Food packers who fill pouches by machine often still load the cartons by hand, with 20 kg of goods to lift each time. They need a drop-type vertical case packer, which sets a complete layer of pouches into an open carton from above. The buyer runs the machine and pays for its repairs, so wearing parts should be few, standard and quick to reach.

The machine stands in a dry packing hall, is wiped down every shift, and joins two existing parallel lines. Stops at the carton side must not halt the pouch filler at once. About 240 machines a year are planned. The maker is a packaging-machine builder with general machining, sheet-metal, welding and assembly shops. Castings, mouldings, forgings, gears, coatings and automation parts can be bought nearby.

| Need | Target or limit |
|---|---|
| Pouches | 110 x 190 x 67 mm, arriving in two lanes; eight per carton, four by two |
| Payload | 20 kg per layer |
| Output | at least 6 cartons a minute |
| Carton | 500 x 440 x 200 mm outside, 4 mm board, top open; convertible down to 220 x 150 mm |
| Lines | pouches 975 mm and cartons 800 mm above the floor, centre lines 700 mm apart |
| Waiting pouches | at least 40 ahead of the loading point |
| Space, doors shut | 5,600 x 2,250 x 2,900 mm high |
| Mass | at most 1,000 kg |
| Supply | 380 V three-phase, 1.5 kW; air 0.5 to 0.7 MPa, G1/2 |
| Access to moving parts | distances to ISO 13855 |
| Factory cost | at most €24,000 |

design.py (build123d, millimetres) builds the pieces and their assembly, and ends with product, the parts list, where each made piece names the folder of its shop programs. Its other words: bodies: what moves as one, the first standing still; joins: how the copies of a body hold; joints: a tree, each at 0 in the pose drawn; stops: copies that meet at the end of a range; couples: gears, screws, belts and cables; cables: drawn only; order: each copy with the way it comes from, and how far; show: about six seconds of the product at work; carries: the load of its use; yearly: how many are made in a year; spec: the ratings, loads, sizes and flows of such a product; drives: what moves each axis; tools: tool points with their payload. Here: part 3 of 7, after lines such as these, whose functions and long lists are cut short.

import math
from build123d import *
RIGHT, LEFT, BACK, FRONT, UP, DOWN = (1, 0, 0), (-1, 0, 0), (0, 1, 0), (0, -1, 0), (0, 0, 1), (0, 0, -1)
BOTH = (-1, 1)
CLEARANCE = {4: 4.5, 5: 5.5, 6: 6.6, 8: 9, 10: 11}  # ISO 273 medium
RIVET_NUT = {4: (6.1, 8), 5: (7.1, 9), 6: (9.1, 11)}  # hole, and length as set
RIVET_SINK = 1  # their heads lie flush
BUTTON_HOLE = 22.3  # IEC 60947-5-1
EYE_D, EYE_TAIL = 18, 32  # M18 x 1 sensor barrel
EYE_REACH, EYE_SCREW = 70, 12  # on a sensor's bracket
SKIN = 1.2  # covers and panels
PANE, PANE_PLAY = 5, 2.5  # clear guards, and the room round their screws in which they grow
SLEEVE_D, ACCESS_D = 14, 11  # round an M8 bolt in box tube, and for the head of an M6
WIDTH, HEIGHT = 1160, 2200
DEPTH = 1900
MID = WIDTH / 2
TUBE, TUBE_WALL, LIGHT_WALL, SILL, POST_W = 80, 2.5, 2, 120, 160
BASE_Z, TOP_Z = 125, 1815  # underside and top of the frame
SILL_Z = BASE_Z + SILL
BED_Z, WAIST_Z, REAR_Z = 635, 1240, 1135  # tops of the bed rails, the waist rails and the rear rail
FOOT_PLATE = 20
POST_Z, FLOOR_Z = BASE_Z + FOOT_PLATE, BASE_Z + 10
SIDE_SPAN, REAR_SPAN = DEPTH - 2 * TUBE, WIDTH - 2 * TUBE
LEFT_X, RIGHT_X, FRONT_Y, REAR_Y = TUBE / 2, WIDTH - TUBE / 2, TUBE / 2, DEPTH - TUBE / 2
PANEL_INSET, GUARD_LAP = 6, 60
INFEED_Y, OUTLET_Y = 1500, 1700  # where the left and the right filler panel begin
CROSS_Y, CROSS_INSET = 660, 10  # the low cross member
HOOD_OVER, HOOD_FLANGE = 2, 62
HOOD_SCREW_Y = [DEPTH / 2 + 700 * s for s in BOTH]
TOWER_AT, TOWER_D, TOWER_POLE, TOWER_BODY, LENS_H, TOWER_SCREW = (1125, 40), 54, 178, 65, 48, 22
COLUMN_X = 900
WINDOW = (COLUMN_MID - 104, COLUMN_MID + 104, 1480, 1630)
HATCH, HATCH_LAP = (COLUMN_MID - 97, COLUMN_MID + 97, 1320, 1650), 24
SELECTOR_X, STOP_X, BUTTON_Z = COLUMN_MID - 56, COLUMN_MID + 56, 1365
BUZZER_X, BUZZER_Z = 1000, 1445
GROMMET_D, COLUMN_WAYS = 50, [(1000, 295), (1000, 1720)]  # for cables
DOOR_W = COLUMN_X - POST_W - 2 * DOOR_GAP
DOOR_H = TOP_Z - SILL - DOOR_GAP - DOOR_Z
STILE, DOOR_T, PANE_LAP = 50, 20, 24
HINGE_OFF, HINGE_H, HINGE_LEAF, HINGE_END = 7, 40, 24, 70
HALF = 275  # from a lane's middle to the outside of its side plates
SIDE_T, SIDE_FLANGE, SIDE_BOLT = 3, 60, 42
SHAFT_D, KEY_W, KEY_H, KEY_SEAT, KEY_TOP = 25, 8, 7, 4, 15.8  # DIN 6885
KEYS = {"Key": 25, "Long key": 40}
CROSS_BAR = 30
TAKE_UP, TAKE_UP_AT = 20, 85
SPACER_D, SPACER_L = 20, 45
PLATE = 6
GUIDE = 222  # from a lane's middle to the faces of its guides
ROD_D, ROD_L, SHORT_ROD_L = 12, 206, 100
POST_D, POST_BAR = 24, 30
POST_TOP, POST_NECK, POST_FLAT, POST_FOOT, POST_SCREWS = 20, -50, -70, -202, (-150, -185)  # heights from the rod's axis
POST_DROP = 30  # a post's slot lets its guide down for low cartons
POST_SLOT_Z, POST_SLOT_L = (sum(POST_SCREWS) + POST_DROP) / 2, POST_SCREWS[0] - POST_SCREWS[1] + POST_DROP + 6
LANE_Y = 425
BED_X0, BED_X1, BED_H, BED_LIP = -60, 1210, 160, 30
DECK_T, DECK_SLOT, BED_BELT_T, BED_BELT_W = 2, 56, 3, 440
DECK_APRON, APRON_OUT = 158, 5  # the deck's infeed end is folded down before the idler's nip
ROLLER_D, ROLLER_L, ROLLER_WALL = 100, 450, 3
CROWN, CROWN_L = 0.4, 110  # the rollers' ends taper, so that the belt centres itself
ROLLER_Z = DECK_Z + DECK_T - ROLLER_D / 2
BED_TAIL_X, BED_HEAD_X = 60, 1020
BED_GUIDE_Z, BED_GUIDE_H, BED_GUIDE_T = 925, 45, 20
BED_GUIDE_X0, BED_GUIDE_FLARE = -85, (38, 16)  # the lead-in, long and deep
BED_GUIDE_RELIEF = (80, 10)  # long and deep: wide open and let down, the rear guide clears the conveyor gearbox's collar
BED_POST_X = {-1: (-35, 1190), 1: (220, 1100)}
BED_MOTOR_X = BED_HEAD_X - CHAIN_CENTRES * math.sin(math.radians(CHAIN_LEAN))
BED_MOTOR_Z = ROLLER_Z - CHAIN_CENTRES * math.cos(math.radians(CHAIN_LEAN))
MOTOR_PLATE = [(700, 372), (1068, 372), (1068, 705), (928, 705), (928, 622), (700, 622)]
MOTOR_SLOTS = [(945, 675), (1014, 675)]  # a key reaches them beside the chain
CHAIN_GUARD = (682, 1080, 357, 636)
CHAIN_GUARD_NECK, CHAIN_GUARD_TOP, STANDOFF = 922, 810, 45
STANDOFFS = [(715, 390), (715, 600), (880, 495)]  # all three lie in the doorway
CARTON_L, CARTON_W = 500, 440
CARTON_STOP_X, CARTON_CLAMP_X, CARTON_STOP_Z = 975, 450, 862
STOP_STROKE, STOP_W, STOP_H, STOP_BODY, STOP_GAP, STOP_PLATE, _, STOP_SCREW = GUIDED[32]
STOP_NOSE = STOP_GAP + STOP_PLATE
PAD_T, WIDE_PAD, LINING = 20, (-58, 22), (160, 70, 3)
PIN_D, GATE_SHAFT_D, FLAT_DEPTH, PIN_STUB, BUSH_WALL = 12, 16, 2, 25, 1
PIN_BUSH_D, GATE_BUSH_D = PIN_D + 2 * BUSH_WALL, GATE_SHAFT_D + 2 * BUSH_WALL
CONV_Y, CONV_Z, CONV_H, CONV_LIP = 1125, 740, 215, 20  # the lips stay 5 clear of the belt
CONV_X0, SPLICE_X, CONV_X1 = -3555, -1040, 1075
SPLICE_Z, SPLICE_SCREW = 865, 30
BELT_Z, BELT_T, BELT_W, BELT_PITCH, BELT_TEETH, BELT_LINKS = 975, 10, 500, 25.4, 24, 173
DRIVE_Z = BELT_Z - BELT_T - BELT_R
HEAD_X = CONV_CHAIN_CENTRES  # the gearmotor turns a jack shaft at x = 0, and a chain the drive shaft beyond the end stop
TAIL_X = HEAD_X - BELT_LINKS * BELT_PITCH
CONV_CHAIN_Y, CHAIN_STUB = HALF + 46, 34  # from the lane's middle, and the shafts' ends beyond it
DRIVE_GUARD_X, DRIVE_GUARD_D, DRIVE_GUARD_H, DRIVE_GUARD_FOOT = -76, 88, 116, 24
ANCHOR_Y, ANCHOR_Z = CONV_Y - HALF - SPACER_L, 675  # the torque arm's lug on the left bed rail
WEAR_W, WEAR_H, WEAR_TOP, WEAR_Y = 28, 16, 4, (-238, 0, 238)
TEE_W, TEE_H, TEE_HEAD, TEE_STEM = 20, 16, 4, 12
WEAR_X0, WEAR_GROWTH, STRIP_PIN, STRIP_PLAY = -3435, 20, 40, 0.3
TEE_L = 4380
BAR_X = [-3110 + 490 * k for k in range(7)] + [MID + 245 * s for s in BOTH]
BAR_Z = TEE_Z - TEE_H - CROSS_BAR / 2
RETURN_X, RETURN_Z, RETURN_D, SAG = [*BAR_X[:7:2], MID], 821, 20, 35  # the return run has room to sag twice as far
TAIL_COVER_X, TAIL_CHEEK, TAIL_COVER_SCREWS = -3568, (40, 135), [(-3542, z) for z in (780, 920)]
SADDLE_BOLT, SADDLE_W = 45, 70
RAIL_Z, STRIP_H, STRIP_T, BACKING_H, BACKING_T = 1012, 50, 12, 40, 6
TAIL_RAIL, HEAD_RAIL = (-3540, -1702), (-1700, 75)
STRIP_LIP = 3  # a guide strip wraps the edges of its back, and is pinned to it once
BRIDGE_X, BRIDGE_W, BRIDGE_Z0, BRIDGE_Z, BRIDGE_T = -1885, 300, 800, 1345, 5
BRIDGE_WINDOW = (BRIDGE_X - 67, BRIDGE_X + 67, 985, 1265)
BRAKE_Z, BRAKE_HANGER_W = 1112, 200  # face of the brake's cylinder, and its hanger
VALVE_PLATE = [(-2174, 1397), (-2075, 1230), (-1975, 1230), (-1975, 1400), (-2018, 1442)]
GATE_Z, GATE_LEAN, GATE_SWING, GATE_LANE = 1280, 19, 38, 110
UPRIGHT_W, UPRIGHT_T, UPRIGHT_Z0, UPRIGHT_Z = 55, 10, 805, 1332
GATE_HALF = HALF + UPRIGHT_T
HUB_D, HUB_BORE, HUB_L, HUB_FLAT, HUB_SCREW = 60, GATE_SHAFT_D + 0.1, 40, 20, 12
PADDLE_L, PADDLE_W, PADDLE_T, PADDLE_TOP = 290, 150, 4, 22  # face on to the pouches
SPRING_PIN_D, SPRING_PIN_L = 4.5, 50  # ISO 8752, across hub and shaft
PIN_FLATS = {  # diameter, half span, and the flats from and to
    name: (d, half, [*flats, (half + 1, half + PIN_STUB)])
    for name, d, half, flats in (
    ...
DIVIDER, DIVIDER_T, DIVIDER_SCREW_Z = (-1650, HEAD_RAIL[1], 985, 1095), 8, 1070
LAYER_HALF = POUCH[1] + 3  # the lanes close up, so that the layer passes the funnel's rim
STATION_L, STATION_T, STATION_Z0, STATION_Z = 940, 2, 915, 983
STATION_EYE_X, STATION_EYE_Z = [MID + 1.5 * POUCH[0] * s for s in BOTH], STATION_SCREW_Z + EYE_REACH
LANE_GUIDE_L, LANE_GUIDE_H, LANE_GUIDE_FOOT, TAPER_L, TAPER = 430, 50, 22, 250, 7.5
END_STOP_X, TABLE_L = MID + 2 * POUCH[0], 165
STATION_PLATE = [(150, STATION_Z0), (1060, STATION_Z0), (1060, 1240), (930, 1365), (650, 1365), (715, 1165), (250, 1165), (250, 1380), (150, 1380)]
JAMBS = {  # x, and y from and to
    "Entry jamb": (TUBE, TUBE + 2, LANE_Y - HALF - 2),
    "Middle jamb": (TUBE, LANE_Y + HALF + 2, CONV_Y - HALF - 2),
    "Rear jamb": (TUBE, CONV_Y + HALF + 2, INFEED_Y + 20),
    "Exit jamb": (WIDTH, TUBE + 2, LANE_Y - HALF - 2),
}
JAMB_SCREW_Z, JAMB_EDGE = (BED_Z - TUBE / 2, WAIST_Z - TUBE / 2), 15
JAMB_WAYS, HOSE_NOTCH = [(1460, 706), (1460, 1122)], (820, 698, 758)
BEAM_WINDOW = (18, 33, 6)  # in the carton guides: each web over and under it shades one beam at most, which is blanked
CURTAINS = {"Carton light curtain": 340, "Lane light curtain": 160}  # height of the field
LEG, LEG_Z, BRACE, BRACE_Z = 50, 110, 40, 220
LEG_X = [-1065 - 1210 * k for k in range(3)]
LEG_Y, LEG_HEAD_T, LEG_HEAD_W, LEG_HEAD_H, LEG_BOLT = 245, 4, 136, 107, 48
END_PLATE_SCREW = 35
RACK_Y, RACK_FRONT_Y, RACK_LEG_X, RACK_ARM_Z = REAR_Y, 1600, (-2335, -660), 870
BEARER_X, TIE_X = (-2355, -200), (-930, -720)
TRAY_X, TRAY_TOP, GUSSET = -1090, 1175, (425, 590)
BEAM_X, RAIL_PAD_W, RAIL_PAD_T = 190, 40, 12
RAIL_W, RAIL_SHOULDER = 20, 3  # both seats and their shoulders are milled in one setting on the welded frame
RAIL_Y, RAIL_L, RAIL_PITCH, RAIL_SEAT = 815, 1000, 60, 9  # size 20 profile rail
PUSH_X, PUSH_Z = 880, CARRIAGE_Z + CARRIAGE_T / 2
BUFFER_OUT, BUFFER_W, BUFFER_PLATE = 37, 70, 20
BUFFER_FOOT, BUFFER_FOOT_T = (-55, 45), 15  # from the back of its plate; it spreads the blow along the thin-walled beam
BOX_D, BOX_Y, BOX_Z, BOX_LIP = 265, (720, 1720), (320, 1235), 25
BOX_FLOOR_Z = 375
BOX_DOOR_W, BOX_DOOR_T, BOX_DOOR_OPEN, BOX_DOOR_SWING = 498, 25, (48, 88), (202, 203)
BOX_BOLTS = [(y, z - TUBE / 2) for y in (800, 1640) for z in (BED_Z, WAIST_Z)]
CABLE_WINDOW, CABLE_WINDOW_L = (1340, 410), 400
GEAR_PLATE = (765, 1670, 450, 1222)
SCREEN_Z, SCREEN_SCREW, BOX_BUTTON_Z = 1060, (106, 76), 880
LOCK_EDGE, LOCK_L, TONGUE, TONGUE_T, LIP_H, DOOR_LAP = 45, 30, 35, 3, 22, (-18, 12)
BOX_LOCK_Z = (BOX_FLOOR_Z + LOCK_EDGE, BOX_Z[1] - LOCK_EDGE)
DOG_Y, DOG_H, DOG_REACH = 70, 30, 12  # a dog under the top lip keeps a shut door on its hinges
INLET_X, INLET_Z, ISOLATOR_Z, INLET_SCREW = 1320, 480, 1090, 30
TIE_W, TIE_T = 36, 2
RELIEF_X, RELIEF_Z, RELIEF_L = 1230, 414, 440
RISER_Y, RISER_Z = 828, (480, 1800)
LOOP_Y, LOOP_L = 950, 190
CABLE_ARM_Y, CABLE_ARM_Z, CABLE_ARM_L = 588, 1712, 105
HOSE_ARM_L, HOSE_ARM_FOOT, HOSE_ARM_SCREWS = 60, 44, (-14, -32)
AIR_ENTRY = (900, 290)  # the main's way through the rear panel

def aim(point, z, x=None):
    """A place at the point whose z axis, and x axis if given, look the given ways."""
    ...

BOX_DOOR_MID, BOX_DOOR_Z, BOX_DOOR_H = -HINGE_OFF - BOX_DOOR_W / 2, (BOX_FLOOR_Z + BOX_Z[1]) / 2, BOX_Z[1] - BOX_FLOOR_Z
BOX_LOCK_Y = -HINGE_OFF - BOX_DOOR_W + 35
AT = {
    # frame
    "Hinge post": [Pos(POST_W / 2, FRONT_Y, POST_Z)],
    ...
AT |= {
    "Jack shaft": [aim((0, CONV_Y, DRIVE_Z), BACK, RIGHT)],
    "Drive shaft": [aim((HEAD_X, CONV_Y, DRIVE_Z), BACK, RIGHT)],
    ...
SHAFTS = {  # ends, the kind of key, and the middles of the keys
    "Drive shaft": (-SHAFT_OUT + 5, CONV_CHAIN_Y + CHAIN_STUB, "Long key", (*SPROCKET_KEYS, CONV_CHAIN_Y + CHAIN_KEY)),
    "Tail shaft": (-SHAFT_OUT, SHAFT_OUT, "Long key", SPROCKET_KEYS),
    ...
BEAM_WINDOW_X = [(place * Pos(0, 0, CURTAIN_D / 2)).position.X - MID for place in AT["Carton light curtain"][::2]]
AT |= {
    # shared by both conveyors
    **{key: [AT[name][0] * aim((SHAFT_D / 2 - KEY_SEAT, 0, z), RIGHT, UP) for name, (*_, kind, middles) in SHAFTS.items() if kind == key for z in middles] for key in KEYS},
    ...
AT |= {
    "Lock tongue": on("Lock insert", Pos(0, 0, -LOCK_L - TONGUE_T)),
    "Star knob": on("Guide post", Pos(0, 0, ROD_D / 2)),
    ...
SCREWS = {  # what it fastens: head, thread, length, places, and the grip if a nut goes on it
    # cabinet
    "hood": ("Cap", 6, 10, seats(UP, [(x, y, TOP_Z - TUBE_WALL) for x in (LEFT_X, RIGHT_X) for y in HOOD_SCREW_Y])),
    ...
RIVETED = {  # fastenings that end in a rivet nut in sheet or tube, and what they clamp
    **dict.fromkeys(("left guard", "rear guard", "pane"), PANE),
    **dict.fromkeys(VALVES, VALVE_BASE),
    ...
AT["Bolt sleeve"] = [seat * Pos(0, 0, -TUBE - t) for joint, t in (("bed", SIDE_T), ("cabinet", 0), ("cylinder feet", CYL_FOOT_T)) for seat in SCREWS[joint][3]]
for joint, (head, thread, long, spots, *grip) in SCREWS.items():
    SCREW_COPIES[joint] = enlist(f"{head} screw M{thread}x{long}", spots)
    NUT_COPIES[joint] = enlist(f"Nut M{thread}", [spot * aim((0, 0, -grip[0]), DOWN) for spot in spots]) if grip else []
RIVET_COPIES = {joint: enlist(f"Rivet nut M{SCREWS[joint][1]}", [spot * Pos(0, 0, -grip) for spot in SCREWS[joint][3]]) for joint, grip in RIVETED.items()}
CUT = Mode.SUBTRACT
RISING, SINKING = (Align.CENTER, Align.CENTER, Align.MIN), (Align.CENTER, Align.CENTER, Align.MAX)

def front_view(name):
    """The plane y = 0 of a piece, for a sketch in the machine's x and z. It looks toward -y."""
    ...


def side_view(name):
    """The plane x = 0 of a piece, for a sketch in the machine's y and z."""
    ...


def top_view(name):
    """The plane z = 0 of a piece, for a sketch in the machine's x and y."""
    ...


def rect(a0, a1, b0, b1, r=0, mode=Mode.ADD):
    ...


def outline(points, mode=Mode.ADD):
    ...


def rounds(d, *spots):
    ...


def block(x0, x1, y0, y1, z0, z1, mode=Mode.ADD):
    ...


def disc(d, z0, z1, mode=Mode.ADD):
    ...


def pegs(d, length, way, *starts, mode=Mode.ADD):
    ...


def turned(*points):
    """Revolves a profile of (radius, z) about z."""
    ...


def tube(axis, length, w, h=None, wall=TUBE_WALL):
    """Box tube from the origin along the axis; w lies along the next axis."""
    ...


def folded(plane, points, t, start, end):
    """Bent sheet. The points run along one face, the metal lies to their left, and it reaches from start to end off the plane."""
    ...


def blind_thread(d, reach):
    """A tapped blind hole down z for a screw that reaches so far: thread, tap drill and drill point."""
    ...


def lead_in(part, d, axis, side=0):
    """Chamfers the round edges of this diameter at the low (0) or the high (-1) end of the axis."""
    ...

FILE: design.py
def holes(name, clear=(), tapped=(), blind=(), slotted=(), sleeved=(), access=(), riveted=(), floating=()):
    """Cuts the holes for the named fastenings into a piece. Slots run along x; a head goes in through an access hole."""
    back = AT[name][0].inverse()
    for joint in sleeved:
        with Locations(*[back * place for place in SCREWS[joint][3]]):
            Cylinder(SLEEVE_D / 2 + 0.1, SCREWS[joint][2], align=SINKING, mode=CUT)
    for joint in floating:
        with Locations(*[back * place for place in SCREWS[joint][3]]):
            Cylinder((SCREWS[joint][1] + PANE_PLAY) / 2, PANE, align=SINKING, mode=CUT)
    for joint in access:
        with Locations(*[back * place for place in SCREWS[joint][3]]):
            Cylinder(ACCESS_D / 2, TUBE, align=RISING, mode=CUT)
    for joint in riveted:
        hole, length = RIVET_NUT[SCREWS[joint][1]]
        with Locations(*[back * place * Pos(0, 0, -RIVETED[joint]) for place in SCREWS[joint][3]]):
            Cylinder(hole / 2, length, align=SINKING, mode=CUT)
            Cone(hole / 2, hole / 2 + RIVET_SINK, RIVET_SINK, align=SINKING, mode=CUT)
    for joint in (*clear, *tapped, *blind, *slotted):
        head, d, length, places = SCREWS[joint][:4]
        places = [back * place for place in places]
        if joint in slotted:
            with BuildSketch(*[Plane(p.position, RIGHT, p.z_axis.direction) for p in places]) as slots:
                SlotCenterToCenter(20, CLEARANCE[d])
            extrude(slots.sketch, length, both=True, mode=CUT)
            continue
        with Locations(*places):
            if joint in blind:
                blind_thread(d, length)
            else:
                Cylinder((CLEARANCE[d] if joint in clear else d) / 2, length + 12, align=SINKING, mode=CUT)
            if head == "Countersunk" and joint in clear:
                Cone(d / 2, 1.12 * d, 0.62 * d, align=SINKING, mode=CUT)


# ======== Portal frame


def make_hinge_post():
    with BuildPart() as post:
        tube("Z", TOP_Z - POST_Z, POST_W, TUBE)
        holes("Hinge post", riveted=["door bumpers"])
    return post.part


def make_control_column():
    half, deep = (WIDTH - COLUMN_X) / 2, TUBE - TUBE_WALL
    with BuildPart() as column:
        folded(Plane.XY, [(-half, deep), (-half, 0), (half, 0), (half, deep)], TUBE_WALL, 0, TOP_Z - POST_Z)
        with BuildSketch(front_view("Control column")):
            rect(*WINDOW, 2)
            with Locations((SELECTOR_X, BUTTON_Z), (STOP_X, BUTTON_Z), (BUZZER_X, BUZZER_Z)):
                Circle(BUTTON_HOLE / 2)
        extrude(amount=-TUBE_WALL, mode=CUT)
    return column.part


def make_column_back():
    with BuildPart() as plate:
        with BuildSketch(front_view("Column back")):
            rect(COLUMN_X, WIDTH, POST_Z, TOP_Z)
            rect(*HATCH, 8, CUT)
            rounds(GROMMET_D, *COLUMN_WAYS)
        extrude(amount=-TUBE_WALL)
        holes("Column back", riveted=["hatch"])
    return plate.part


def make_hatch_cover():
    with BuildPart() as cover:
        with BuildSketch(front_view("Hatch cover")):
            rect(HATCH[0] - HATCH_LAP, HATCH[1] + HATCH_LAP, HATCH[2] - HATCH_LAP, HATCH[3] + HATCH_LAP, 6)
        extrude(amount=-SKIN)
        holes("Hatch cover", clear=["hatch", "column rail", "column box"])
    return cover.part


def make_rear_post():
    with BuildPart() as post:
        tube("Z", TOP_Z - POST_Z, TUBE)
        holes("Rear post", riveted=["braces"])
    return post.part


def foot_plate(width):
    with BuildPart() as plate:
        Box(width, TUBE, FOOT_PLATE, align=RISING)
        disc(20, 0, FOOT_PLATE, CUT)  # M20
    return plate.part


def make_post_foot_plate():
    return foot_plate(POST_W)


def make_column_foot_plate():
    return foot_plate(WIDTH - COLUMN_X)


def make_rear_foot_plate():
    return foot_plate(TUBE)


def cross_rail(name, length, height=TUBE, wall=TUBE_WALL, **fastenings):
    with BuildPart() as rail:
        tube("X", length, TUBE, height, wall)
        holes(name, **fastenings)
    return rail.part


def side_rail(name, height=TUBE, wall=TUBE_WALL, **fastenings):
    with BuildPart() as rail:
        tube("Y", SIDE_SPAN, height, TUBE, wall)
        holes(name, **fastenings)
    return rail.part


def make_front_rail():
    return cross_rail("Front rail", COLUMN_X - POST_W, SILL, LIGHT_WALL, riveted=["door switch"])


def make_front_band():
    return cross_rail("Front band", COLUMN_X - POST_W, SILL, riveted=["door switch"])


def make_rear_sill():
    return cross_rail("Rear sill", REAR_SPAN, SILL, LIGHT_WALL)


def make_rear_rail():
    return cross_rail("Rear rail", REAR_SPAN, wall=LIGHT_WALL, riveted=["rear guard"])


def make_rear_top_rail():
    return cross_rail("Rear top rail", REAR_SPAN, sleeved=["cylinder feet"], riveted=["rear guard"])


def make_cross_member():
    return cross_rail("Cross member", WIDTH - 2 * CROSS_INSET, wall=LIGHT_WALL, riveted=["Main valve island", "ejector"])


def make_cylinder_tie():
    return cross_rail("Cylinder tie", MID - BEAM_X - 1.5 * TUBE, sleeved=["cylinder feet"])


def make_left_sill():
    return side_rail("Left sill", SILL, LIGHT_WALL, riveted=["braces"])


def make_right_sill():
    return side_rail("Right sill", SILL, LIGHT_WALL)


def make_left_bed_rail():
    return side_rail("Left bed rail", sleeved=["bed"], riveted=JAMBS)


def make_right_bed_rail():
    return side_rail("Right bed rail", sleeved=["bed", "cabinet"], riveted=JAMBS)


def make_guard_rail():
    return side_rail("Guard rail", wall=LIGHT_WALL, riveted=["left guard", *JAMBS])


def make_cabinet_rail():
    return side_rail("Cabinet rail", sleeved=["cabinet"], riveted=JAMBS)


def make_left_top_rail():
    return side_rail("Left top rail", clear=["hood"], access=["hood"], riveted=["left guard"])


def make_right_top_rail():
    return side_rail("Right top rail", clear=["hood"], access=["hood"])


def make_top_beam():
    return side_rail("Top beam")


def make_bolt_sleeve():
    with BuildPart() as sleeve:
        disc(SLEEVE_D, 0, TUBE)
        disc(CLEARANCE[8], 0, TUBE, CUT)
    return sleeve.part


def make_rail_pad():
    with BuildPart() as pad:
        Box(RAIL_PAD_W, RAIL_L, RAIL_PAD_T + RAIL_SHOULDER, align=RISING)
        block(-RAIL_W / 2, RAIL_PAD_W / 2, -RAIL_L / 2, RAIL_L / 2, RAIL_PAD_T, RAIL_PAD_T + RAIL_SHOULDER, CUT)
        holes("Rail pad", tapped=["traverse rails"])
    return pad.part


def make_buffer_foot():
    with BuildPart() as foot:
        block(-BUFFER_W / 2, BUFFER_W / 2, *BUFFER_FOOT, 0, BUFFER_FOOT_T)
    return foot.part


def make_buffer_plate():
    with BuildPart() as plate:
        with BuildSketch(Plane.XZ):
            rect(-BUFFER_W / 2, BUFFER_W / 2, BUFFER_FOOT_T, PUSH_Z - TOP_Z + 28)
            rounds(20, (0, PUSH_Z - TOP_Z))  # M20 x 1.5
        extrude(amount=-BUFFER_PLATE)
    return plate.part


def make_saddle():
    with BuildPart() as saddle:
        folded(Plane.XZ, [(SADDLE_W, 0), (0, 0), (0, BED_Z - TUBE + 15 - CONV_Z)], BRIDGE_T, -HALF, HALF)
        holes("Saddle", clear=["saddles"])
    return saddle.part


def make_anchor_lug():
    with BuildPart() as lug:
        with BuildSketch(Plane.XZ) as face:
            rect(-30, 30, 0, ANCHOR_Z - BED_Z + 22)
            fillet(face.vertices().group_by(Axis.Y)[-1], 12)
            with Locations((0, ANCHOR_Z - BED_Z)):
                SlotCenterToCenter(6, CLEARANCE[8], 90, mode=CUT)
        extrude(amount=-PLATE)
    return lug.part


def side_panel(name, y0, z0, z1, window=None):
    with BuildPart() as panel:
        with BuildSketch(side_view(name)):
            rect(y0, DEPTH - TUBE, z0, z1 - TUBE)
            if window:
                with Locations(window):
                    SlotOverall(CABLE_WINDOW_L, GROMMET_D, mode=CUT)
        extrude(amount=SKIN)
    return panel.part


def make_left_low_panel():
    return side_panel("Left low panel", TUBE, SILL_Z, BED_Z)


def make_right_low_panel():
    return side_panel("Right low panel", TUBE, SILL_Z, BED_Z, CABLE_WINDOW)


def make_left_filler_panel():
    return side_panel("Left filler panel", INFEED_Y, BED_Z, WAIST_Z)


def make_right_filler_panel():
    return side_panel("Right filler panel", OUTLET_Y, BED_Z, WAIST_Z)


def make_right_top_panel():
    return side_panel("Right top panel", TUBE, WAIST_Z, TOP_Z)


def jamb(name, notches=(), ways=()):
    """Notches are (y from, y to, z from, z to)."""
    _, y0, y1 = JAMBS[name]
    with BuildPart() as panel:
        with BuildSketch(side_view(name)):
            rect(y0, y1, JAMB_SCREW_Z[0] - JAMB_EDGE, JAMB_SCREW_Z[1] + JAMB_EDGE, 4)
            for notch in notches:
                rect(*notch, 6, CUT)
            for way in ways:
                rounds(GROMMET_D, way)
        extrude(amount=SKIN)
        holes(name, clear=[name, *CURTAINS])
    return panel.part


def idler_notch(side):
    return LANE_Y, LANE_Y + side * (HALF + 38), ROLLER_Z - 35, ROLLER_Z + 35


def make_entry_jamb():
    return jamb("Entry jamb", [idler_notch(-1)])


def make_middle_jamb():
    return jamb("Middle jamb", [idler_notch(1), (CONV_Y, *HOSE_NOTCH)])


def make_rear_jamb():
    return jamb("Rear jamb", [(CONV_Y, CONV_Y + CONV_CHAIN_Y + 16, DRIVE_Z - DRIVE_GUARD_H / 2, DRIVE_Z + DRIVE_GUARD_H / 2)], JAMB_WAYS)


def make_exit_jamb():
    return jamb("Exit jamb")


def make_rear_panel():
    with BuildPart() as panel:
        with BuildSketch(front_view("Rear panel")):
            rect(TUBE, WIDTH - TUBE, SILL_Z, REAR_Z - TUBE)
            rounds(GROMMET_D, AIR_ENTRY)
        extrude(amount=-SKIN)
    return panel.part


def make_floor_panel():
    with BuildPart() as panel:
        Box(REAR_SPAN, SIDE_SPAN, SKIN, align=Align.MIN)
    return panel.part


def make_left_guard():
    with BuildPart() as guard:
        with BuildSketch(side_view("Left guard")):
            rect(GUARD_LAP, DEPTH - GUARD_LAP, WAIST_Z - GUARD_LAP, TOP_Z - TUBE + GUARD_LAP, 10)
        extrude(amount=PANE)
        holes("Left guard", floating=["left guard"])
    return guard.part


def make_rear_guard():
    with BuildPart() as guard:
        with BuildSketch(front_view("Rear guard")):
            rect(GUARD_LAP, WIDTH - GUARD_LAP, REAR_Z - GUARD_LAP, TOP_Z - TUBE + GUARD_LAP, 10)
        extrude(amount=-PANE)
        holes("Rear guard", floating=["rear guard"])
    return guard.part


def make_hood():
    y, z = DEPTH / 2 + HOOD_OVER, TOP_Z - HEIGHT
    with BuildPart() as hood:
        folded(Plane.YZ, [(y, z), (y, 0), (-y, 0), (-y, z)], SKIN, -MID - HOOD_OVER, MID + HOOD_OVER)
        with BuildSketch(top_view("Hood")):
            with Locations(TOWER_AT):
                Circle(7)
        extrude(amount=-SKIN, mode=CUT)
        holes("Hood", clear=["tower"])
    return hood.part


def make_hood_side():
    half = DEPTH / 2 + HOOD_OVER - SKIN
    with BuildPart() as side:
        folded(Plane.XZ, [(0, HEIGHT - TOP_Z - SKIN), (0, 0), (HOOD_FLANGE, 0)], SKIN, -half, half)
        fillet(side.edges().filter_by(Axis.X).group_by(Axis.Z)[-1], 2)
        pegs(8.7, SKIN, UP, *[(LEFT_X + HOOD_OVER, y - DEPTH / 2, 0) for y in HOOD_SCREW_Y], mode=CUT)  # for M6 clinch nuts
    return side.part


# ======== Guard door


def door_bar(name, length, **fastenings):
    """A mitred bar of the door's frame; its short side looks toward +x."""
    with BuildPart() as bar:
        tube("Z", length, STILE, DOOR_T, LIGHT_WALL)
        split(bisect_by=Plane((0, 0, STILE / 2), z_dir=(-1, 0, 1)))
        split(bisect_by=Plane((0, 0, length - STILE / 2), z_dir=(-1, 0, -1)))
        holes(name, **fastenings)
    return bar.part


def make_hinge_stile():
    return door_bar("Hinge stile", DOOR_H, riveted=["pane"])


def make_handle_stile():
    return door_bar("Handle stile", DOOR_H, clear=["handle"], access=["handle"], riveted=["pane"])


def make_door_rail():
    return door_bar("Door rail", DOOR_W, riveted=["strike"])


def make_door_head():
    return door_bar("Door head", DOOR_W, riveted=["strike"])


def make_door_pane():
    with BuildPart() as pane:
        with BuildSketch(Plane.XZ):
            RectangleRounded(DOOR_W - 2 * (STILE - PANE_LAP), DOOR_H - 2 * (STILE - PANE_LAP), 6)
        extrude(amount=-PANE)
        holes("Door pane", floating=["pane"])
    return pane.part


# ======== Electrical cabinet


def make_cabinet_shell():
    wide = BOX_Y[1] - BOX_Y[0]
    with BuildPart() as shell:
        folded(Plane.XY, [(BOX_D, wide - BOX_LIP), (BOX_D, wide), (0, wide), (0, 0), (BOX_D, 0), (BOX_D, BOX_LIP)], SKIN, 0, BOX_Z[1] - BOX_Z[0])
        with BuildSketch(side_view("Cabinet shell")):
            with Locations(CABLE_WINDOW):
                SlotOverall(CABLE_WINDOW_L, GROMMET_D)
        extrude(amount=SKIN, mode=CUT)
        with BuildSketch(front_view("Cabinet shell").offset(-wide)):
            with Locations((INLET_X, INLET_Z), (INLET_X, ISOLATOR_Z)):
                Circle(28)
        extrude(amount=SKIN, mode=CUT)
        holes("Cabinet shell", clear=["cabinet", "mains", "Carton light curtain"])
    return shell.part


def make_cabinet_end():
    with BuildPart() as end:
        with BuildSketch():
            rect(SKIN, BOX_D - SKIN, SKIN, BOX_Y[1] - BOX_Y[0] - SKIN, 2)
        extrude(amount=SKIN)
    return end.part


def make_cabinet_lip():
    with BuildPart() as lip:
        Box(SIDE_T, BOX_Y[1] - BOX_Y[0] - 2 * BOX_LIP, LIP_H, align=Align.MIN)
    return lip.part


def make_door_lap():
    with BuildPart() as lap:
        with BuildSketch(Plane.YZ):
            rect(*DOOR_LAP, 4, BOX_DOOR_H - 4, 4)
        extrude(amount=2)
    return lap.part


def make_door_dog():
    with BuildPart() as dog:
        with BuildSketch(Plane.XZ):
            outline([(BOX_DOOR_T - SKIN, 0), (4 - DOG_REACH, 0), (-DOG_REACH, -3), (-DOG_REACH, -12), (BOX_DOOR_T - SKIN, -DOG_H)])
        extrude(amount=SIDE_T / 2, both=True)
    return dog.part


def door_tray(y0, y1):
    """A cabinet door with a rim all round, between y0 and y1 from its hinge."""
    face, high, notch = BOX_DOOR_T, BOX_DOOR_H, 2 * SKIN
    folded(Plane.XY, [(0, y0), (face, y0), (face, y1), (0, y1)], SKIN, notch + 1, high - notch - 1)
    folded(Plane.XZ, [(0, 0), (face, 0), (face, high), (0, high)], SKIN, -y1 + notch + 1, -y0 - notch - 1)


def make_front_cabinet_door():
    with BuildPart() as door:
        door_tray(HINGE_OFF, HINGE_OFF + BOX_DOOR_W)
    return door.part

def make_rear_cabinet_door():
    with BuildPart() as door:
        door_tray(-HINGE_OFF - BOX_DOOR_W, -HINGE_OFF)
        with BuildSketch(Plane((BOX_DOOR_T, 0, -BOX_FLOOR_Z), BACK, RIGHT)):
            with Locations((BOX_DOOR_MID, SCREEN_Z)):
                RectangleRounded(192, 138, 2)
            with Locations((BOX_DOOR_MID, BOX_BUTTON_Z), *[(BOX_LOCK_Y, z) for z in BOX_LOCK_Z]):
                Circle(BUTTON_HOLE / 2)
        extrude(amount=-SKIN, mode=CUT)
        holes("Rear cabinet door", clear=["screen"])
    return door.part


def make_mounting_plate():
    with BuildPart() as plate:
        with BuildSketch(side_view("Mounting plate")):
            rect(*GEAR_PLATE, 8)
            rounds(CLEARANCE[8], *BOX_BOLTS)
        extrude(amount=-2)
        holes("Mounting plate", riveted=["top hat rail", "drives"])
    return plate.part


# ======== Cable carriers


def tie_slots(plane, length, pitch):
    """Pairs of slots for cable ties, along the plane's x."""
    with BuildSketch(plane) as slots:
        with Locations((length / 2, 0)), GridLocations(pitch, TIE_W / 2, int(length // pitch), 2):
            SlotOverall(10, 3.5)
    extrude(slots.sketch, TIE_T, both=True, mode=CUT)


def tie_strip(length, pitch):
    with BuildPart() as strip:
        with BuildSketch():
            rect(0, length, -TIE_W / 2, TIE_W / 2, 5)
        extrude(amount=TIE_T)
        tie_slots(Plane.XY, length, pitch)
    return strip.part


def make_cable_riser():
    return tie_strip(RISER_Z[1] - RISER_Z[0], 100)


def make_loop_hanger():
    return tie_strip(LOOP_L, 30)


def make_relief_bridge():
    half, floor = RELIEF_L / 2, BOX_FLOOR_Z + SKIN - RELIEF_Z
    with BuildPart() as bridge:
        folded(Plane.XZ, [(half, floor), (half, 0), (-half, 0), (-half, floor)], TIE_T, -TIE_W / 2, TIE_W / 2)
        tie_slots(Plane((-half, 0, 0)), RELIEF_L, 30)
    return bridge.part


def make_cable_arm():
    with BuildPart() as arm:
        folded(Plane.XY, [(CABLE_ARM_L, 0), (0, 0), (0, -CABLE_ARM_L)], TIE_T, -TIE_W / 2, TIE_W / 2)
        tie_slots(Plane.XZ, CABLE_ARM_L, 30)
        holes("Cable arm", clear=["cable arm"])
    return arm.part


def make_hose_arm():
    with BuildPart() as arm:
        folded(Plane.XY, [(0, -HOSE_ARM_FOOT), (0, 0), (-HOSE_ARM_L, 0)], TIE_T, -TIE_W / 2, TIE_W / 2)
        tie_slots(Plane((-HOSE_ARM_L, 0, 0), RIGHT, FRONT), HOSE_ARM_L - 6, 18)
        holes("Hose arm", clear=["hose arms"])
    return arm.part


# ======== Pieces of both conveyors


def side_channel(side, x0, x1, high, lip):
    """A conveyor's side plate, with both flanges toward the lane."""
    points = [(-side * lip, high), (0, high), (0, 0), (-side * SIDE_FLANGE, 0)]
    folded(Plane.YZ, points[::-side], SIDE_T, x0, x1)


def shaft(name):
    start, end, key, middles = SHAFTS[name]
    with BuildPart() as bar:
        disc(SHAFT_D, start, end)
        chamfer(bar.edges().filter_by(GeomType.CIRCLE), 1)
        for z in middles:
            with BuildSketch(Plane((SHAFT_D / 2 - KEY_SEAT, 0, z), UP, RIGHT)):
                SlotOverall(KEYS[key], KEY_W)
            extrude(amount=KEY_SEAT, mode=CUT)
    return bar.part


def make_drive_shaft():
    return shaft("Drive shaft")


def make_tail_shaft():
    return shaft("Tail shaft")


def make_jack_shaft():
    return shaft("Jack shaft")


def make_roller_shaft():
    return shaft("Roller shaft")


def make_idler_shaft():
    return shaft("Idler shaft")


def make_motor_shaft():
    return shaft("Motor shaft")


def make_cross_bar():
    with BuildPart() as bar:
        Box(CROSS_BAR, 2 * (HALF - SIDE_T), CROSS_BAR)
        holes("Cross bar", blind=["cross bars", "carriers"])
    return bar.part


def make_take_up_block():
    with BuildPart() as piece:
        block(0, 8, -TAKE_UP, 0, -TAKE_UP, TAKE_UP)
        holes("Take up block", tapped=["tail jacks"])
    return piece.part


def make_spacer():
    with BuildPart() as spacer:
        disc(SPACER_D, 0, SPACER_L)
        chamfer(spacer.edges().filter_by(GeomType.CIRCLE), 1)
        disc(CLEARANCE[8], 0, SPACER_L, CUT)
    return spacer.part


def make_guide_post():
    with BuildPart() as post:
        turned((0, POST_FOOT), (POST_BAR / 2, POST_FOOT), (POST_BAR / 2, POST_NECK), (POST_D / 2, POST_NECK + 3), (POST_D / 2, POST_TOP - 1), (POST_D / 2 - 1, POST_TOP), (0, POST_TOP))
        block(-POST_BAR, POST_BAR, POST_D / 2, POST_BAR, POST_FOOT, POST_NECK + 3, CUT)  # seat on the side plate
        block(-POST_BAR, POST_BAR, -POST_BAR, 0, POST_FOOT, POST_FLAT, CUT)
        pegs(ROD_D + 0.2, POST_BAR, BACK, (0, -POST_BAR / 2, 0), mode=CUT)
        disc(8, 0, POST_TOP, CUT)  # M8 for the star knob
        with BuildSketch(Plane.XZ), Locations((0, POST_SLOT_Z)):
            SlotOverall(POST_SLOT_L, CLEARANCE[6], 90)
        extrude(amount=-POST_D / 2, mode=CUT)
    return post.part


def tapped_rod(length, thread, *ends):
    with BuildPart() as rod:
        disc(ROD_D, 0, length)
        chamfer(rod.edges().filter_by(GeomType.CIRCLE), 0.5)
        with Locations(*ends):
            blind_thread(thread, 12)
    return rod.part


def make_guide_rod():
    return tapped_rod(ROD_L, 8, aim((0, 0, 0), DOWN), Pos(0, 0, ROD_L))


def make_short_guide_rod():
    return tapped_rod(SHORT_ROD_L, 6, aim((0, 0, 0), DOWN))


def pad(name, joint, x0, x1, y0, y1):
    with BuildPart() as piece:
        with BuildSketch():
            rect(x0, x1, y0, y1, 6)
        extrude(amount=PAD_T)
        holes(name, clear=[joint])
    return piece.part


def make_stop_finger():
    return pad("Stop finger", "stop finger", MID + CARTON_L / 2 - CARTON_STOP_X, STOP_W / 2, -22, 22)


def make_clamp_pad():
    return pad("Clamp pad", "clamp pad", -STOP_W / 2, STOP_W / 2, -22, 22)


def make_wide_pad():
    return pad("Wide pad", "brake pad", 12 - GUIDE, GUIDE - 12, *WIDE_PAD)


def make_eye_bracket():
    with BuildPart() as bracket:
        with BuildSketch() as face:
            outline([(-10, -22), (EYE_REACH + 16, -16), (EYE_REACH + 16, 16), (-10, 22)])
            fillet(face.vertices(), 6)
            rounds(EYE_D, (EYE_REACH, 0))
        extrude(amount=SIDE_T)
        holes("Eye bracket", clear=["carton eye"])
    return bracket.part


# ======== Carton bed


def bed_side(name, side, **fastenings):
    with BuildPart() as plate:
        side_channel(side, BED_X0 - MID, BED_X1 - MID, BED_H, BED_LIP)
        with BuildSketch(front_view(name)):
            with Locations((BED_TAIL_X, ROLLER_Z)):
                SlotCenterToCenter(20, SHAFT_D + 7)
            if side < 0:
                with Locations((BED_HEAD_X, ROLLER_Z)):
                    Circle(SHAFT_D / 2 + 5)
        extrude(amount=SIDE_T, both=True, mode=CUT)
        holes(name, riveted=["deck", "bed posts"], slotted=["idler bearings"], **fastenings)
    return plate.part


def make_bed_front_side():
    return bed_side("Bed front side", -1, clear=["bed", "bed bars", "roller bearings", "motor plate"])


def make_bed_rear_side():
    return bed_side("Bed rear side", 1, clear=["bed", "funnel bracket", "roller bearings"])


def make_bed_deck():
    half, end = HALF - 7, BED_X0 - MID
    with BuildPart() as deck:
        with BuildSketch(top_view("Bed deck")) as face:
            rect(BED_X0, BED_X1, LANE_Y - half, LANE_Y + half)
            fillet(face.vertices().group_by(Axis.X)[-1], 4)
            for x, wide in ((BED_TAIL_X, DECK_SLOT + TAKE_UP), (BED_HEAD_X, DECK_SLOT)):
                with Locations((x, LANE_Y)):
                    RectangleRounded(wide, ROLLER_L + 10, 4, mode=CUT)
            rounds(18, *[(seat.position.X, seat.position.Y) for seat in SCREWS["bed"][3]])  # for the key
        extrude(amount=DECK_T)
        folded(Plane.XZ, [(end, DECK_T), (end - APRON_OUT, DECK_T), (end - APRON_OUT, DECK_T - DECK_APRON)], DECK_T, -half, half)
        holes("Bed deck", clear=["deck"])
    return deck.part


def make_roller_tube():
    r, end = ROLLER_D / 2, ROLLER_L / 2
    with BuildPart() as roller:
        turned((r - ROLLER_WALL, -end), (r - CROWN, -end), (r, CROWN_L - end), (r, end - CROWN_L), (r - CROWN, end), (r - ROLLER_WALL, end))
    return roller.part


def make_roller_disc():
    with BuildPart() as end:
        Cylinder(ROLLER_D / 2 - ROLLER_WALL - 0.1, PLATE)
        Hole(SHAFT_D / 2 + 0.1)
        with Locations((30, 0)):
            Hole(3.5)  # vent for welding
    return end.part


def make_motor_plate():
    with BuildPart() as plate:
        with BuildSketch(front_view("Motor plate")) as face:
            outline(MOTOR_PLATE)
            fillet(face.vertices(), 6)
            rounds(44, (BED_MOTOR_X, BED_MOTOR_Z))
            rounds(6, *STANDOFFS)  # M6
            rect(745, 850, 410, 585, 20, CUT)
            with Locations(*MOTOR_SLOTS):
                SlotCenterToCenter(16, CLEARANCE[8], 90, mode=CUT)  # to tension the chain
        extrude(amount=-PLATE)
        holes("Motor plate", clear=["bed motor"])
    return plate.part


def make_chain_guard():
    x0, x1, z0, z1 = CHAIN_GUARD
    wide, low, high, neck, deep, notch = x1 - x0, z1 - z0, CHAIN_GUARD_TOP - z0, CHAIN_GUARD_NECK - x0, STANDOFF, 2 * SKIN + 1
    with BuildPart() as guard:
        folded(Plane.XY, [(0, deep), (0, 0), (wide, 0)], SKIN, notch, low - notch)
        block(neck + notch, wide, 0, SKIN, notch, high - notch)  # the side wall closes this end, so that the guard slides out to the left
        folded(Plane.XY, [(neck, deep), (neck, 0), (neck + 20, 0)], SKIN, low + deep + notch, high - notch)
        folded(Plane.YZ, [(0, 20), (0, 0), (deep, 0)], SKIN, notch, wide)
        folded(Plane.YZ, [(deep, low), (0, low), (0, low - 20)], SKIN, notch, neck - notch)
        folded(Plane.YZ, [(deep, high), (0, high), (0, high - 20)], SKIN, neck + notch, wide)
        holes("Chain guard", clear=["chain guard"])
    return guard.part


def carton_guide(name, side, **fastenings):
    x0, face, (long, deep) = BED_GUIDE_X0 - MID, -side * BED_GUIDE_T / 2, BED_GUIDE_FLARE
    with BuildPart() as guide:
        block(x0, BED_X1 - MID, -BED_GUIDE_T / 2, BED_GUIDE_T / 2, -BED_GUIDE_H / 2, BED_GUIDE_H / 2)
        with BuildSketch():
            outline([(x0, face), (x0 + long, face), (x0, face + side * deep)])
        extrude(amount=BED_GUIDE_H / 2, both=True, mode=CUT)
        with BuildSketch(Plane.XZ), Locations(*[(x, 0) for x in BEAM_WINDOW_X]):  # the light curtains look through these
            RectangleRounded(*BEAM_WINDOW)
        extrude(amount=BED_GUIDE_T / 2, both=True, mode=CUT)
        if side > 0:
            with BuildSketch(), Locations((-MID, -face)):
                SlotOverall(BED_GUIDE_RELIEF[0], 2 * BED_GUIDE_RELIEF[1])
            extrude(amount=BED_GUIDE_H / 2, both=True, mode=CUT)
        holes(name, **fastenings)
    return guide.part


def make_front_carton_guide():
    return carton_guide("Front carton guide", -1, clear=["front guide"])


def make_rear_carton_guide():
    return carton_guide("Rear carton guide", 1, clear=["rear guide"], tapped=["stop brackets", "carton eye"])


def make_stop_bracket():
    with BuildPart() as bracket:
        folded(Plane.YZ, [(0, 56), (0, 0), (STOP_NOSE + STOP_BODY, 0)], 4, -50, 50)
        holes("Stop bracket", clear=["stop brackets", "carton stops"])
    return bracket.part


# ======== Long conveyor


def tail_side(name, side):
    with BuildPart() as plate:
        side_channel(side, CONV_X0 - SPLICE_X, -0.5, CONV_H, CONV_LIP)
        with BuildSketch(front_view(name)):
            with Locations((TAIL_X, DRIVE_Z)):
                SlotCenterToCenter(20, SHAFT_D + 7)
        extrude(amount=SIDE_T, both=True, mode=CUT)
        holes(name, clear=["cross bars", "return bars", "splice", "leg heads"], slotted=["tail bearings"])
        holes(name, riveted=["posts", "bridge posts", "bridge", "uprights", "rack arms", "tail cover", "stop boxes"])
    return plate.part


def drive_side(name, side):
    with BuildPart() as plate:
        side_channel(side, 0.5, CONV_X1 - SPLICE_X, CONV_H, CONV_LIP)
        with BuildSketch(front_view(name)):
            with Locations((HEAD_X, DRIVE_Z)):
                Circle(SHAFT_D / 2 + 5)
            with Locations((0, DRIVE_Z)):
                SlotCenterToCenter(20, SHAFT_D + 7)  # the jack shaft slides to tension the chain
            if side < 0:
                with Locations((BED_POST_X[1][0], BED_GUIDE_Z - POST_DROP / 2)):
                    SlotCenterToCenter(POST_DROP, 20, 90)  # a rod of the carton guide passes here
        extrude(amount=SIDE_T, both=True, mode=CUT)
        holes(name, clear=["cross bars", "return bars", "splice", "leg heads", "drive bearings", "saddles"], slotted=["jack bearings"])
        holes(name, riveted=["posts", "uprights", "rack arms", "drive guard", "front shelf", "station eyes", "station plate"])
    return plate.part


def make_front_tail_side():
    return tail_side("Front tail side", -1)


def make_rear_tail_side():
    return tail_side("Rear tail side", 1)


def make_front_drive_side():
    return drive_side("Front drive side", -1)


def make_rear_drive_side():
    return drive_side("Rear drive side", 1)


def make_splice_plate():
    with BuildPart() as plate:
        with BuildSketch(Plane.XZ):
            RectangleRounded(2 * SPLICE_SCREW + 40, 2 * SPLICE_SCREW + 34, 6)
        extrude(amount=-PLATE)
        holes("Splice plate", tapped=["splice"])
    return plate.part


def make_return_bar():
    with BuildPart() as bar:
        pegs(RETURN_D, 2 * (HALF - SIDE_T), BACK, (0, SIDE_T - HALF, 0))
        holes("Return bar", blind=["return bars"])
    return bar.part


def mirrored(half):
    """The closed outline of a section, from its half on the side of +u."""
    return half + [(-u, v) for u, v in half[::-1]]


def carrier_section():
    return mirrored([(TEE_STEM / 2, -TEE_H), (TEE_STEM / 2, -TEE_HEAD), (TEE_W / 2, -TEE_HEAD), (TEE_W / 2, 0)])


def wear_section():
    head, stem, under, foot = TEE_W / 2 + STRIP_PLAY, TEE_STEM / 2 + STRIP_PLAY, -TEE_HEAD - STRIP_PLAY, WEAR_TOP - WEAR_H
    return mirrored([(head, 0), (head, under), (stem, under), (stem, foot), (WEAR_W / 2, foot), (WEAR_W / 2, WEAR_TOP)])


def guide_section():
    edge, seat = BACKING_H / 2 + STRIP_PLAY, -STRIP_T / 2
    behind = seat - BACKING_T - STRIP_PLAY
    half = [(edge, seat), (edge, behind), (edge - STRIP_LIP, behind), (edge - STRIP_LIP, behind - STRIP_LIP), (STRIP_H / 2, behind - STRIP_LIP), (STRIP_H / 2, STRIP_T / 2)]
    return [(y, z) for z, y in mirrored(half)][::-1]


def long_profile(name, section, length, **fastenings):
    with BuildPart() as profile:
        with BuildSketch(Plane.YZ):
            outline(section)
        extrude(amount=length)
        holes(name, **fastenings)
    return profile.part


def make_strip_carrier():
    return long_profile("Strip carrier", carrier_section(), TEE_L, clear=["carriers"], tapped=["wear strips"])


def make_wear_strip():
    return long_profile("Wear strip", wear_section(), TEE_L - WEAR_GROWTH, clear=["wear strips"])


def make_tail_guide_strip():
    return long_profile("Tail guide strip", guide_section(), TAIL_RAIL[1] - TAIL_RAIL[0], tapped=["guide strips"])


def make_head_guide_strip():
    return long_profile("Head guide strip", guide_section(), HEAD_RAIL[1] - HEAD_RAIL[0], tapped=["guide strips"])


def guide_back(name, ends):
    with BuildPart() as bar:
        block(0, ends[1] - ends[0], -BACKING_T / 2, BACKING_T / 2, -BACKING_H / 2, BACKING_H / 2)
        holes(name, clear=["guides", "guide strips"])
    return bar.part


def make_tail_guide_back():
    return guide_back("Tail guide back", TAIL_RAIL)


def make_head_guide_back():
    return guide_back("Head guide back", HEAD_RAIL)


def make_tail_cover():
    half, (low, long) = HALF + SKIN, TAIL_CHEEK
    with BuildPart() as cover:
        folded(Plane.XY, [(long, half), (0, half), (0, -half), (long, -half)], SKIN, 0, BELT_Z - 3 - CONV_Z)
        block(low, long, -half, half, 0, DRIVE_Z + 50 - CONV_Z, CUT)  # the cheeks pass over the bearings and cover the belt's edges
        holes("Tail cover", clear=["tail cover"])
    return cover.part


def make_drive_guard():
    x0, x1, deep, half, notch = DRIVE_GUARD_X, TUBE - 2, DRIVE_GUARD_D, DRIVE_GUARD_H / 2, 2 * SKIN + 1
    with BuildPart() as guard:
        folded(Plane.XY, [(x1, deep), (x0, deep), (x0, SKIN), (x0 - DRIVE_GUARD_FOOT, SKIN)], SKIN, notch - half, half - notch)
        folded(Plane.YZ, [(1, -half), (deep, -half), (deep, half), (1, half)], SKIN, x0 + notch, x1)
        holes("Drive guard", clear=["drive guard"])
    return guard.part


def make_torque_arm():
    anchor = (LEFT_X, ANCHOR_Z - DRIVE_Z)
    with BuildPart() as arm:
        with BuildSketch(Plane.XZ):
            Circle(56)
            SlotCenterPoint((anchor[0] / 2, anchor[1] / 2), anchor, 40)
            rounds(44, (0, 0))
        extrude(amount=-PLATE)
        holes("Torque arm", clear=["torque arm", "anchor"])
    return arm.part


def make_bridge_side():
    with BuildPart() as plate:
        folded(Plane.YZ, [(45, 0), (-BRIDGE_T, 0), (-BRIDGE_T, BRIDGE_Z0 - BRIDGE_Z)], BRIDGE_T, -BRIDGE_W / 2, BRIDGE_W / 2)
        with BuildSketch(front_view("Bridge side")):
            rect(*BRIDGE_WINDOW, 10)
        extrude(amount=BRIDGE_T, mode=CUT)
        holes("Bridge side", clear=["bridge", "bridge posts"], tapped=["bridge top", "valve plate"])
    return plate.part


def make_bridge_top():
    with BuildPart() as plate:
        with BuildSketch():
            RectangleRounded(BRIDGE_W, 2 * (HALF + BRIDGE_T), 4)
            rounds(EYE_D, *[(eye.position.X - BRIDGE_X, eye.position.Y - CONV_Y) for eye in AT["Photo eye"][-2:]])
        extrude(amount=BRIDGE_T)
        holes("Bridge top", clear=["bridge top", "brake hanger"], tapped=["bridge box"])
    return plate.part


def make_brake_hanger():
    with BuildPart() as hanger:
        folded(Plane.XZ, [(72, 0), (0, 0), (0, BRAKE_Z - BRIDGE_Z)], BRIDGE_T, -BRAKE_HANGER_W / 2, BRAKE_HANGER_W / 2)
        holes("Brake hanger", clear=["line brake"], tapped=["brake hanger"])
    return hanger.part


def make_valve_plate():
    with BuildPart() as plate:
        with BuildSketch(front_view("Valve plate")) as face:
            outline(VALVE_PLATE)
            fillet(face.vertices(), 4)
        extrude(amount=-SIDE_T)
        holes("Valve plate", clear=["valve plate"], riveted=["Brake valve"])
    return plate.part


def upright(name, inner_side, **fastenings):
    with BuildPart() as bar:
        block(-UPRIGHT_W / 2, UPRIGHT_W / 2, -UPRIGHT_T / 2, UPRIGHT_T / 2, UPRIGHT_Z0 - GATE_Z, UPRIGHT_Z - GATE_Z)
        pegs(GATE_BUSH_D, UPRIGHT_T, BACK, (0, -UPRIGHT_T / 2, 0), mode=CUT)  # H7
        lead_in(bar, GATE_BUSH_D, Axis.Y, inner_side)
        holes(name, clear=["uprights"], blind=["gate ties"], **fastenings)
    return bar.part


def make_gate_upright():
    return upright("Gate upright", -1)


def make_gate_drive_upright():
    return upright("Gate drive upright", 0, tapped=["gate actuators"])


def make_gate_tie():
    with BuildPart() as tie:
        Box(UPRIGHT_W, 2 * GATE_HALF, UPRIGHT_T, align=RISING)
        holes("Gate tie", clear=["gate ties"], tapped=["divider hangers", "gate eyes"])
    return tie.part


def hinge_pin(name, **fastenings):
    """A pin with flats for what it carries, and one at its end for the actuator's hub."""
    d, half, flats = PIN_FLATS[name]
    with BuildPart() as pin:
        disc(d, -half, half + PIN_STUB)
        chamfer(pin.edges().filter_by(GeomType.CIRCLE), 0.5)
        for z0, z1 in flats:
            block(d / 2 - FLAT_DEPTH, d, -d, d, z0, z1, CUT)
        holes(name, **fastenings)
    return pin.part


def make_gate_shaft():
    with BuildPart() as bar:
        add(hinge_pin("Gate shaft", blind=["gate shafts"]))
        pegs(SPRING_PIN_D, 2 * GATE_SHAFT_D, BACK, *[(0, -GATE_SHAFT_D, s * GATE_LANE) for s in BOTH], mode=CUT)
    return bar.part


def make_gate_hub():
    with BuildPart() as hub:
        Cylinder(HUB_D / 2, HUB_L)
        chamfer(hub.edges().filter_by(GeomType.CIRCLE), 1)
        Hole(HUB_BORE / 2)
        lead_in(hub, HUB_BORE, Axis.Z)
        block(HUB_FLAT, HUB_D, -HUB_D, HUB_D, -HUB_L, HUB_L, CUT)  # the paddle's seat
        pegs(SPRING_PIN_D, 2 * HUB_D, BACK, (0, -HUB_D, 0), mode=CUT)
        holes("Gate hub", blind=["paddles"])
    return hub.part


def make_gate_paddle():
    with BuildPart() as paddle:
        with BuildSketch():
            rect(-PADDLE_TOP, PADDLE_L, -PADDLE_W / 2, PADDLE_W / 2, 12)
        extrude(amount=PADDLE_T)
        holes("Gate paddle", clear=["paddles"])
    return paddle.part


def make_divider_hanger():
    with BuildPart() as hanger:
        folded(Plane.YZ, [(36, 0), (0, 0), (0, DIVIDER_SCREW_Z - 20 - UPRIGHT_Z)], SIDE_T, -25, 25)
        pegs(GATE_SHAFT_D + 4, SIDE_T, BACK, (0, 0, GATE_Z - UPRIGHT_Z), mode=CUT)
        holes("Divider hanger", clear=["divider hangers"], riveted=["divider"])
    return hanger.part


def make_lane_divider():
    x0, x1, z0, z1 = DIVIDER
    with BuildPart() as divider:
        with BuildSketch(front_view("Lane divider")) as face:
            outline([(x0, z0), (x1, z0), (x1, z1), (x0 + 160, z1), (x0, z0 + 40)])
            fillet(face.vertices(), 8)
        extrude(amount=-DIVIDER_T)
        holes("Lane divider", clear=["divider"])
    return divider.part


def station_notches(name, t, *xs):
    """Notches in a lower edge, over the cross bars' screw heads and the carton guide's rod."""
    with BuildSketch(front_view(name)) as notches, Locations(*[(x, STATION_Z0) for x in xs]):
        SlotCenterToCenter(2 * (BAR_Z - STATION_Z0), 20, 90)
    extrude(notches.sketch, t, both=True, mode=CUT)


def make_guide_shelf():
    half, neck, reach = STATION_L / 2, LANE_GUIDE_L / 2, HALF - LAYER_HALF - 2
    with BuildPart() as shelf:
        folded(Plane.YZ, [(reach, 0), (-STATION_T, 0), (-STATION_T, STATION_Z0 - STATION_Z)], STATION_T, -half, half)
        with BuildSketch():
            for s in BOTH:
                outline([(s * neck, reach), (s * half, reach), (s * half, reach - (half - neck) * math.tan(math.radians(TAPER)))])
        extrude(amount=-STATION_T, mode=CUT)
        station_notches("Guide shelf", STATION_T, *BAR_X[-2:], BED_POST_X[1][0], WIDTH - BED_POST_X[1][0])
        holes("Guide shelf", clear=["front shelf", "station eyes"])
    return shelf.part


def make_stop_table():
    with BuildPart() as table:
        with BuildSketch():
            RectangleRounded(TABLE_L, 2 * (HALF - 10), 6)
        extrude(amount=SIDE_T)
        holes("Stop table", clear=["end stop"])
    return table.part


def angle_strip(length, foot, high, flare=0):
    with BuildPart() as strip:
        folded(Plane.YZ, [(-foot, 0), (0, 0), (-high * math.tan(math.radians(flare)), high)], 2, -length / 2, length / 2)
    return strip.part


def make_lane_guide():
    with BuildPart() as guide:
        add(angle_strip(LANE_GUIDE_L, LANE_GUIDE_FOOT, LANE_GUIDE_H))
        pegs(16, 2, FRONT, *[(x - MID, 0, STATION_EYE_Z - STATION_Z) for x in STATION_EYE_X], mode=CUT)  # each lane's first and last row are seen through these
    return guide.part


def make_lead_in_guide():
    return angle_strip(TAPER_L, LANE_GUIDE_FOOT, LANE_GUIDE_H)


def make_station_plate():
    with BuildPart() as plate:
        with BuildSketch(front_view("Station plate")) as face:
            outline(STATION_PLATE)
            fillet(face.vertices(), 6)
            rounds(EYE_D, *[(x, STATION_EYE_Z) for x in STATION_EYE_X])
        extrude(amount=-SIDE_T)
        station_notches("Station plate", SIDE_T, *BAR_X[-2:])
        holes("Station plate", clear=["station plate"], riveted=["Gate valve island"])
    return plate.part


# ======== Conveyor stand and blank rack


def light_tube(axis, length, size=BRACE):
    with BuildPart() as bar:
        tube(axis, length, size, wall=LIGHT_WALL)
    return bar.part


def make_leg():
    return light_tube("Z", CONV_Z - LEG_Z - 10, LEG)


def make_rack_leg():
    return light_tube("Z", RACK_ARM_Z - BRACE / 2 - LEG_Z, LEG)


def make_leg_head():
    with BuildPart() as head:
        folded(Plane.YZ, [(SIDE_FLANGE, 0), (0, 0), (0, -LEG_HEAD_H)], LEG_HEAD_T, -LEG_HEAD_W / 2, LEG_HEAD_W / 2)
        with BuildSketch(Plane.XZ):
            for s in BOTH:
                outline([(s * LEG_HEAD_W / 2, -45), (s * LEG_HEAD_W / 2, -LEG_HEAD_H), (s * LEG / 2, -LEG_HEAD_H)])
        extrude(amount=-LEG_HEAD_T, mode=CUT)
        holes("Leg head", clear=["leg heads"])
    return head.part


def make_leg_tie():
    return light_tube("Y", 2 * LEG_Y - LEG)


def make_long_brace():
    return light_tube("X", LEG_X[0] - LEG_X[1] - BRACE)


def make_end_brace():
    return light_tube("X", -LEG_X[0] - BRACE / 2 - PLATE)


def make_rear_tail_brace():
    return light_tube("X", RACK_LEG_X[0] - LEG / 2 - LEG_X[2] + BRACE / 2)


def make_rear_middle_brace():
    return light_tube("X", RACK_LEG_X[1] - RACK_LEG_X[0] - LEG)


def make_rear_end_brace():
    return light_tube("X", -RACK_LEG_X[1] - LEG / 2 - PLATE)


def make_shelf_tie():
    return light_tube("Y", RACK_Y - CONV_Y)


def make_tail_tie():
    return light_tube("Y", RACK_Y + BRACE / 2 - CONV_Y - LEG_Y - LEG / 2)


def make_rack_arm():
    return light_tube("Y", RACK_Y + LEG / 2 - CONV_Y - HALF - PLATE)


def make_bearer():
    return light_tube("X", BEARER_X[1] - BEARER_X[0])


def make_end_plate():
    with BuildPart() as plate:
        with BuildSketch():
            RectangleRounded(2 * END_PLATE_SCREW + 26, BRACE + 8, 5)
        extrude(amount=PLATE)
        holes("End plate", clear=["braces"])
    return plate.part


def make_gusset():
    with BuildPart() as gusset:
        with BuildSketch(Plane.XZ):
            outline([(0, 0), (0, -GUSSET[1]), (20, -GUSSET[1]), (GUSSET[0], -20), (GUSSET[0], 0)])
        extrude(amount=-2)
    return gusset.part
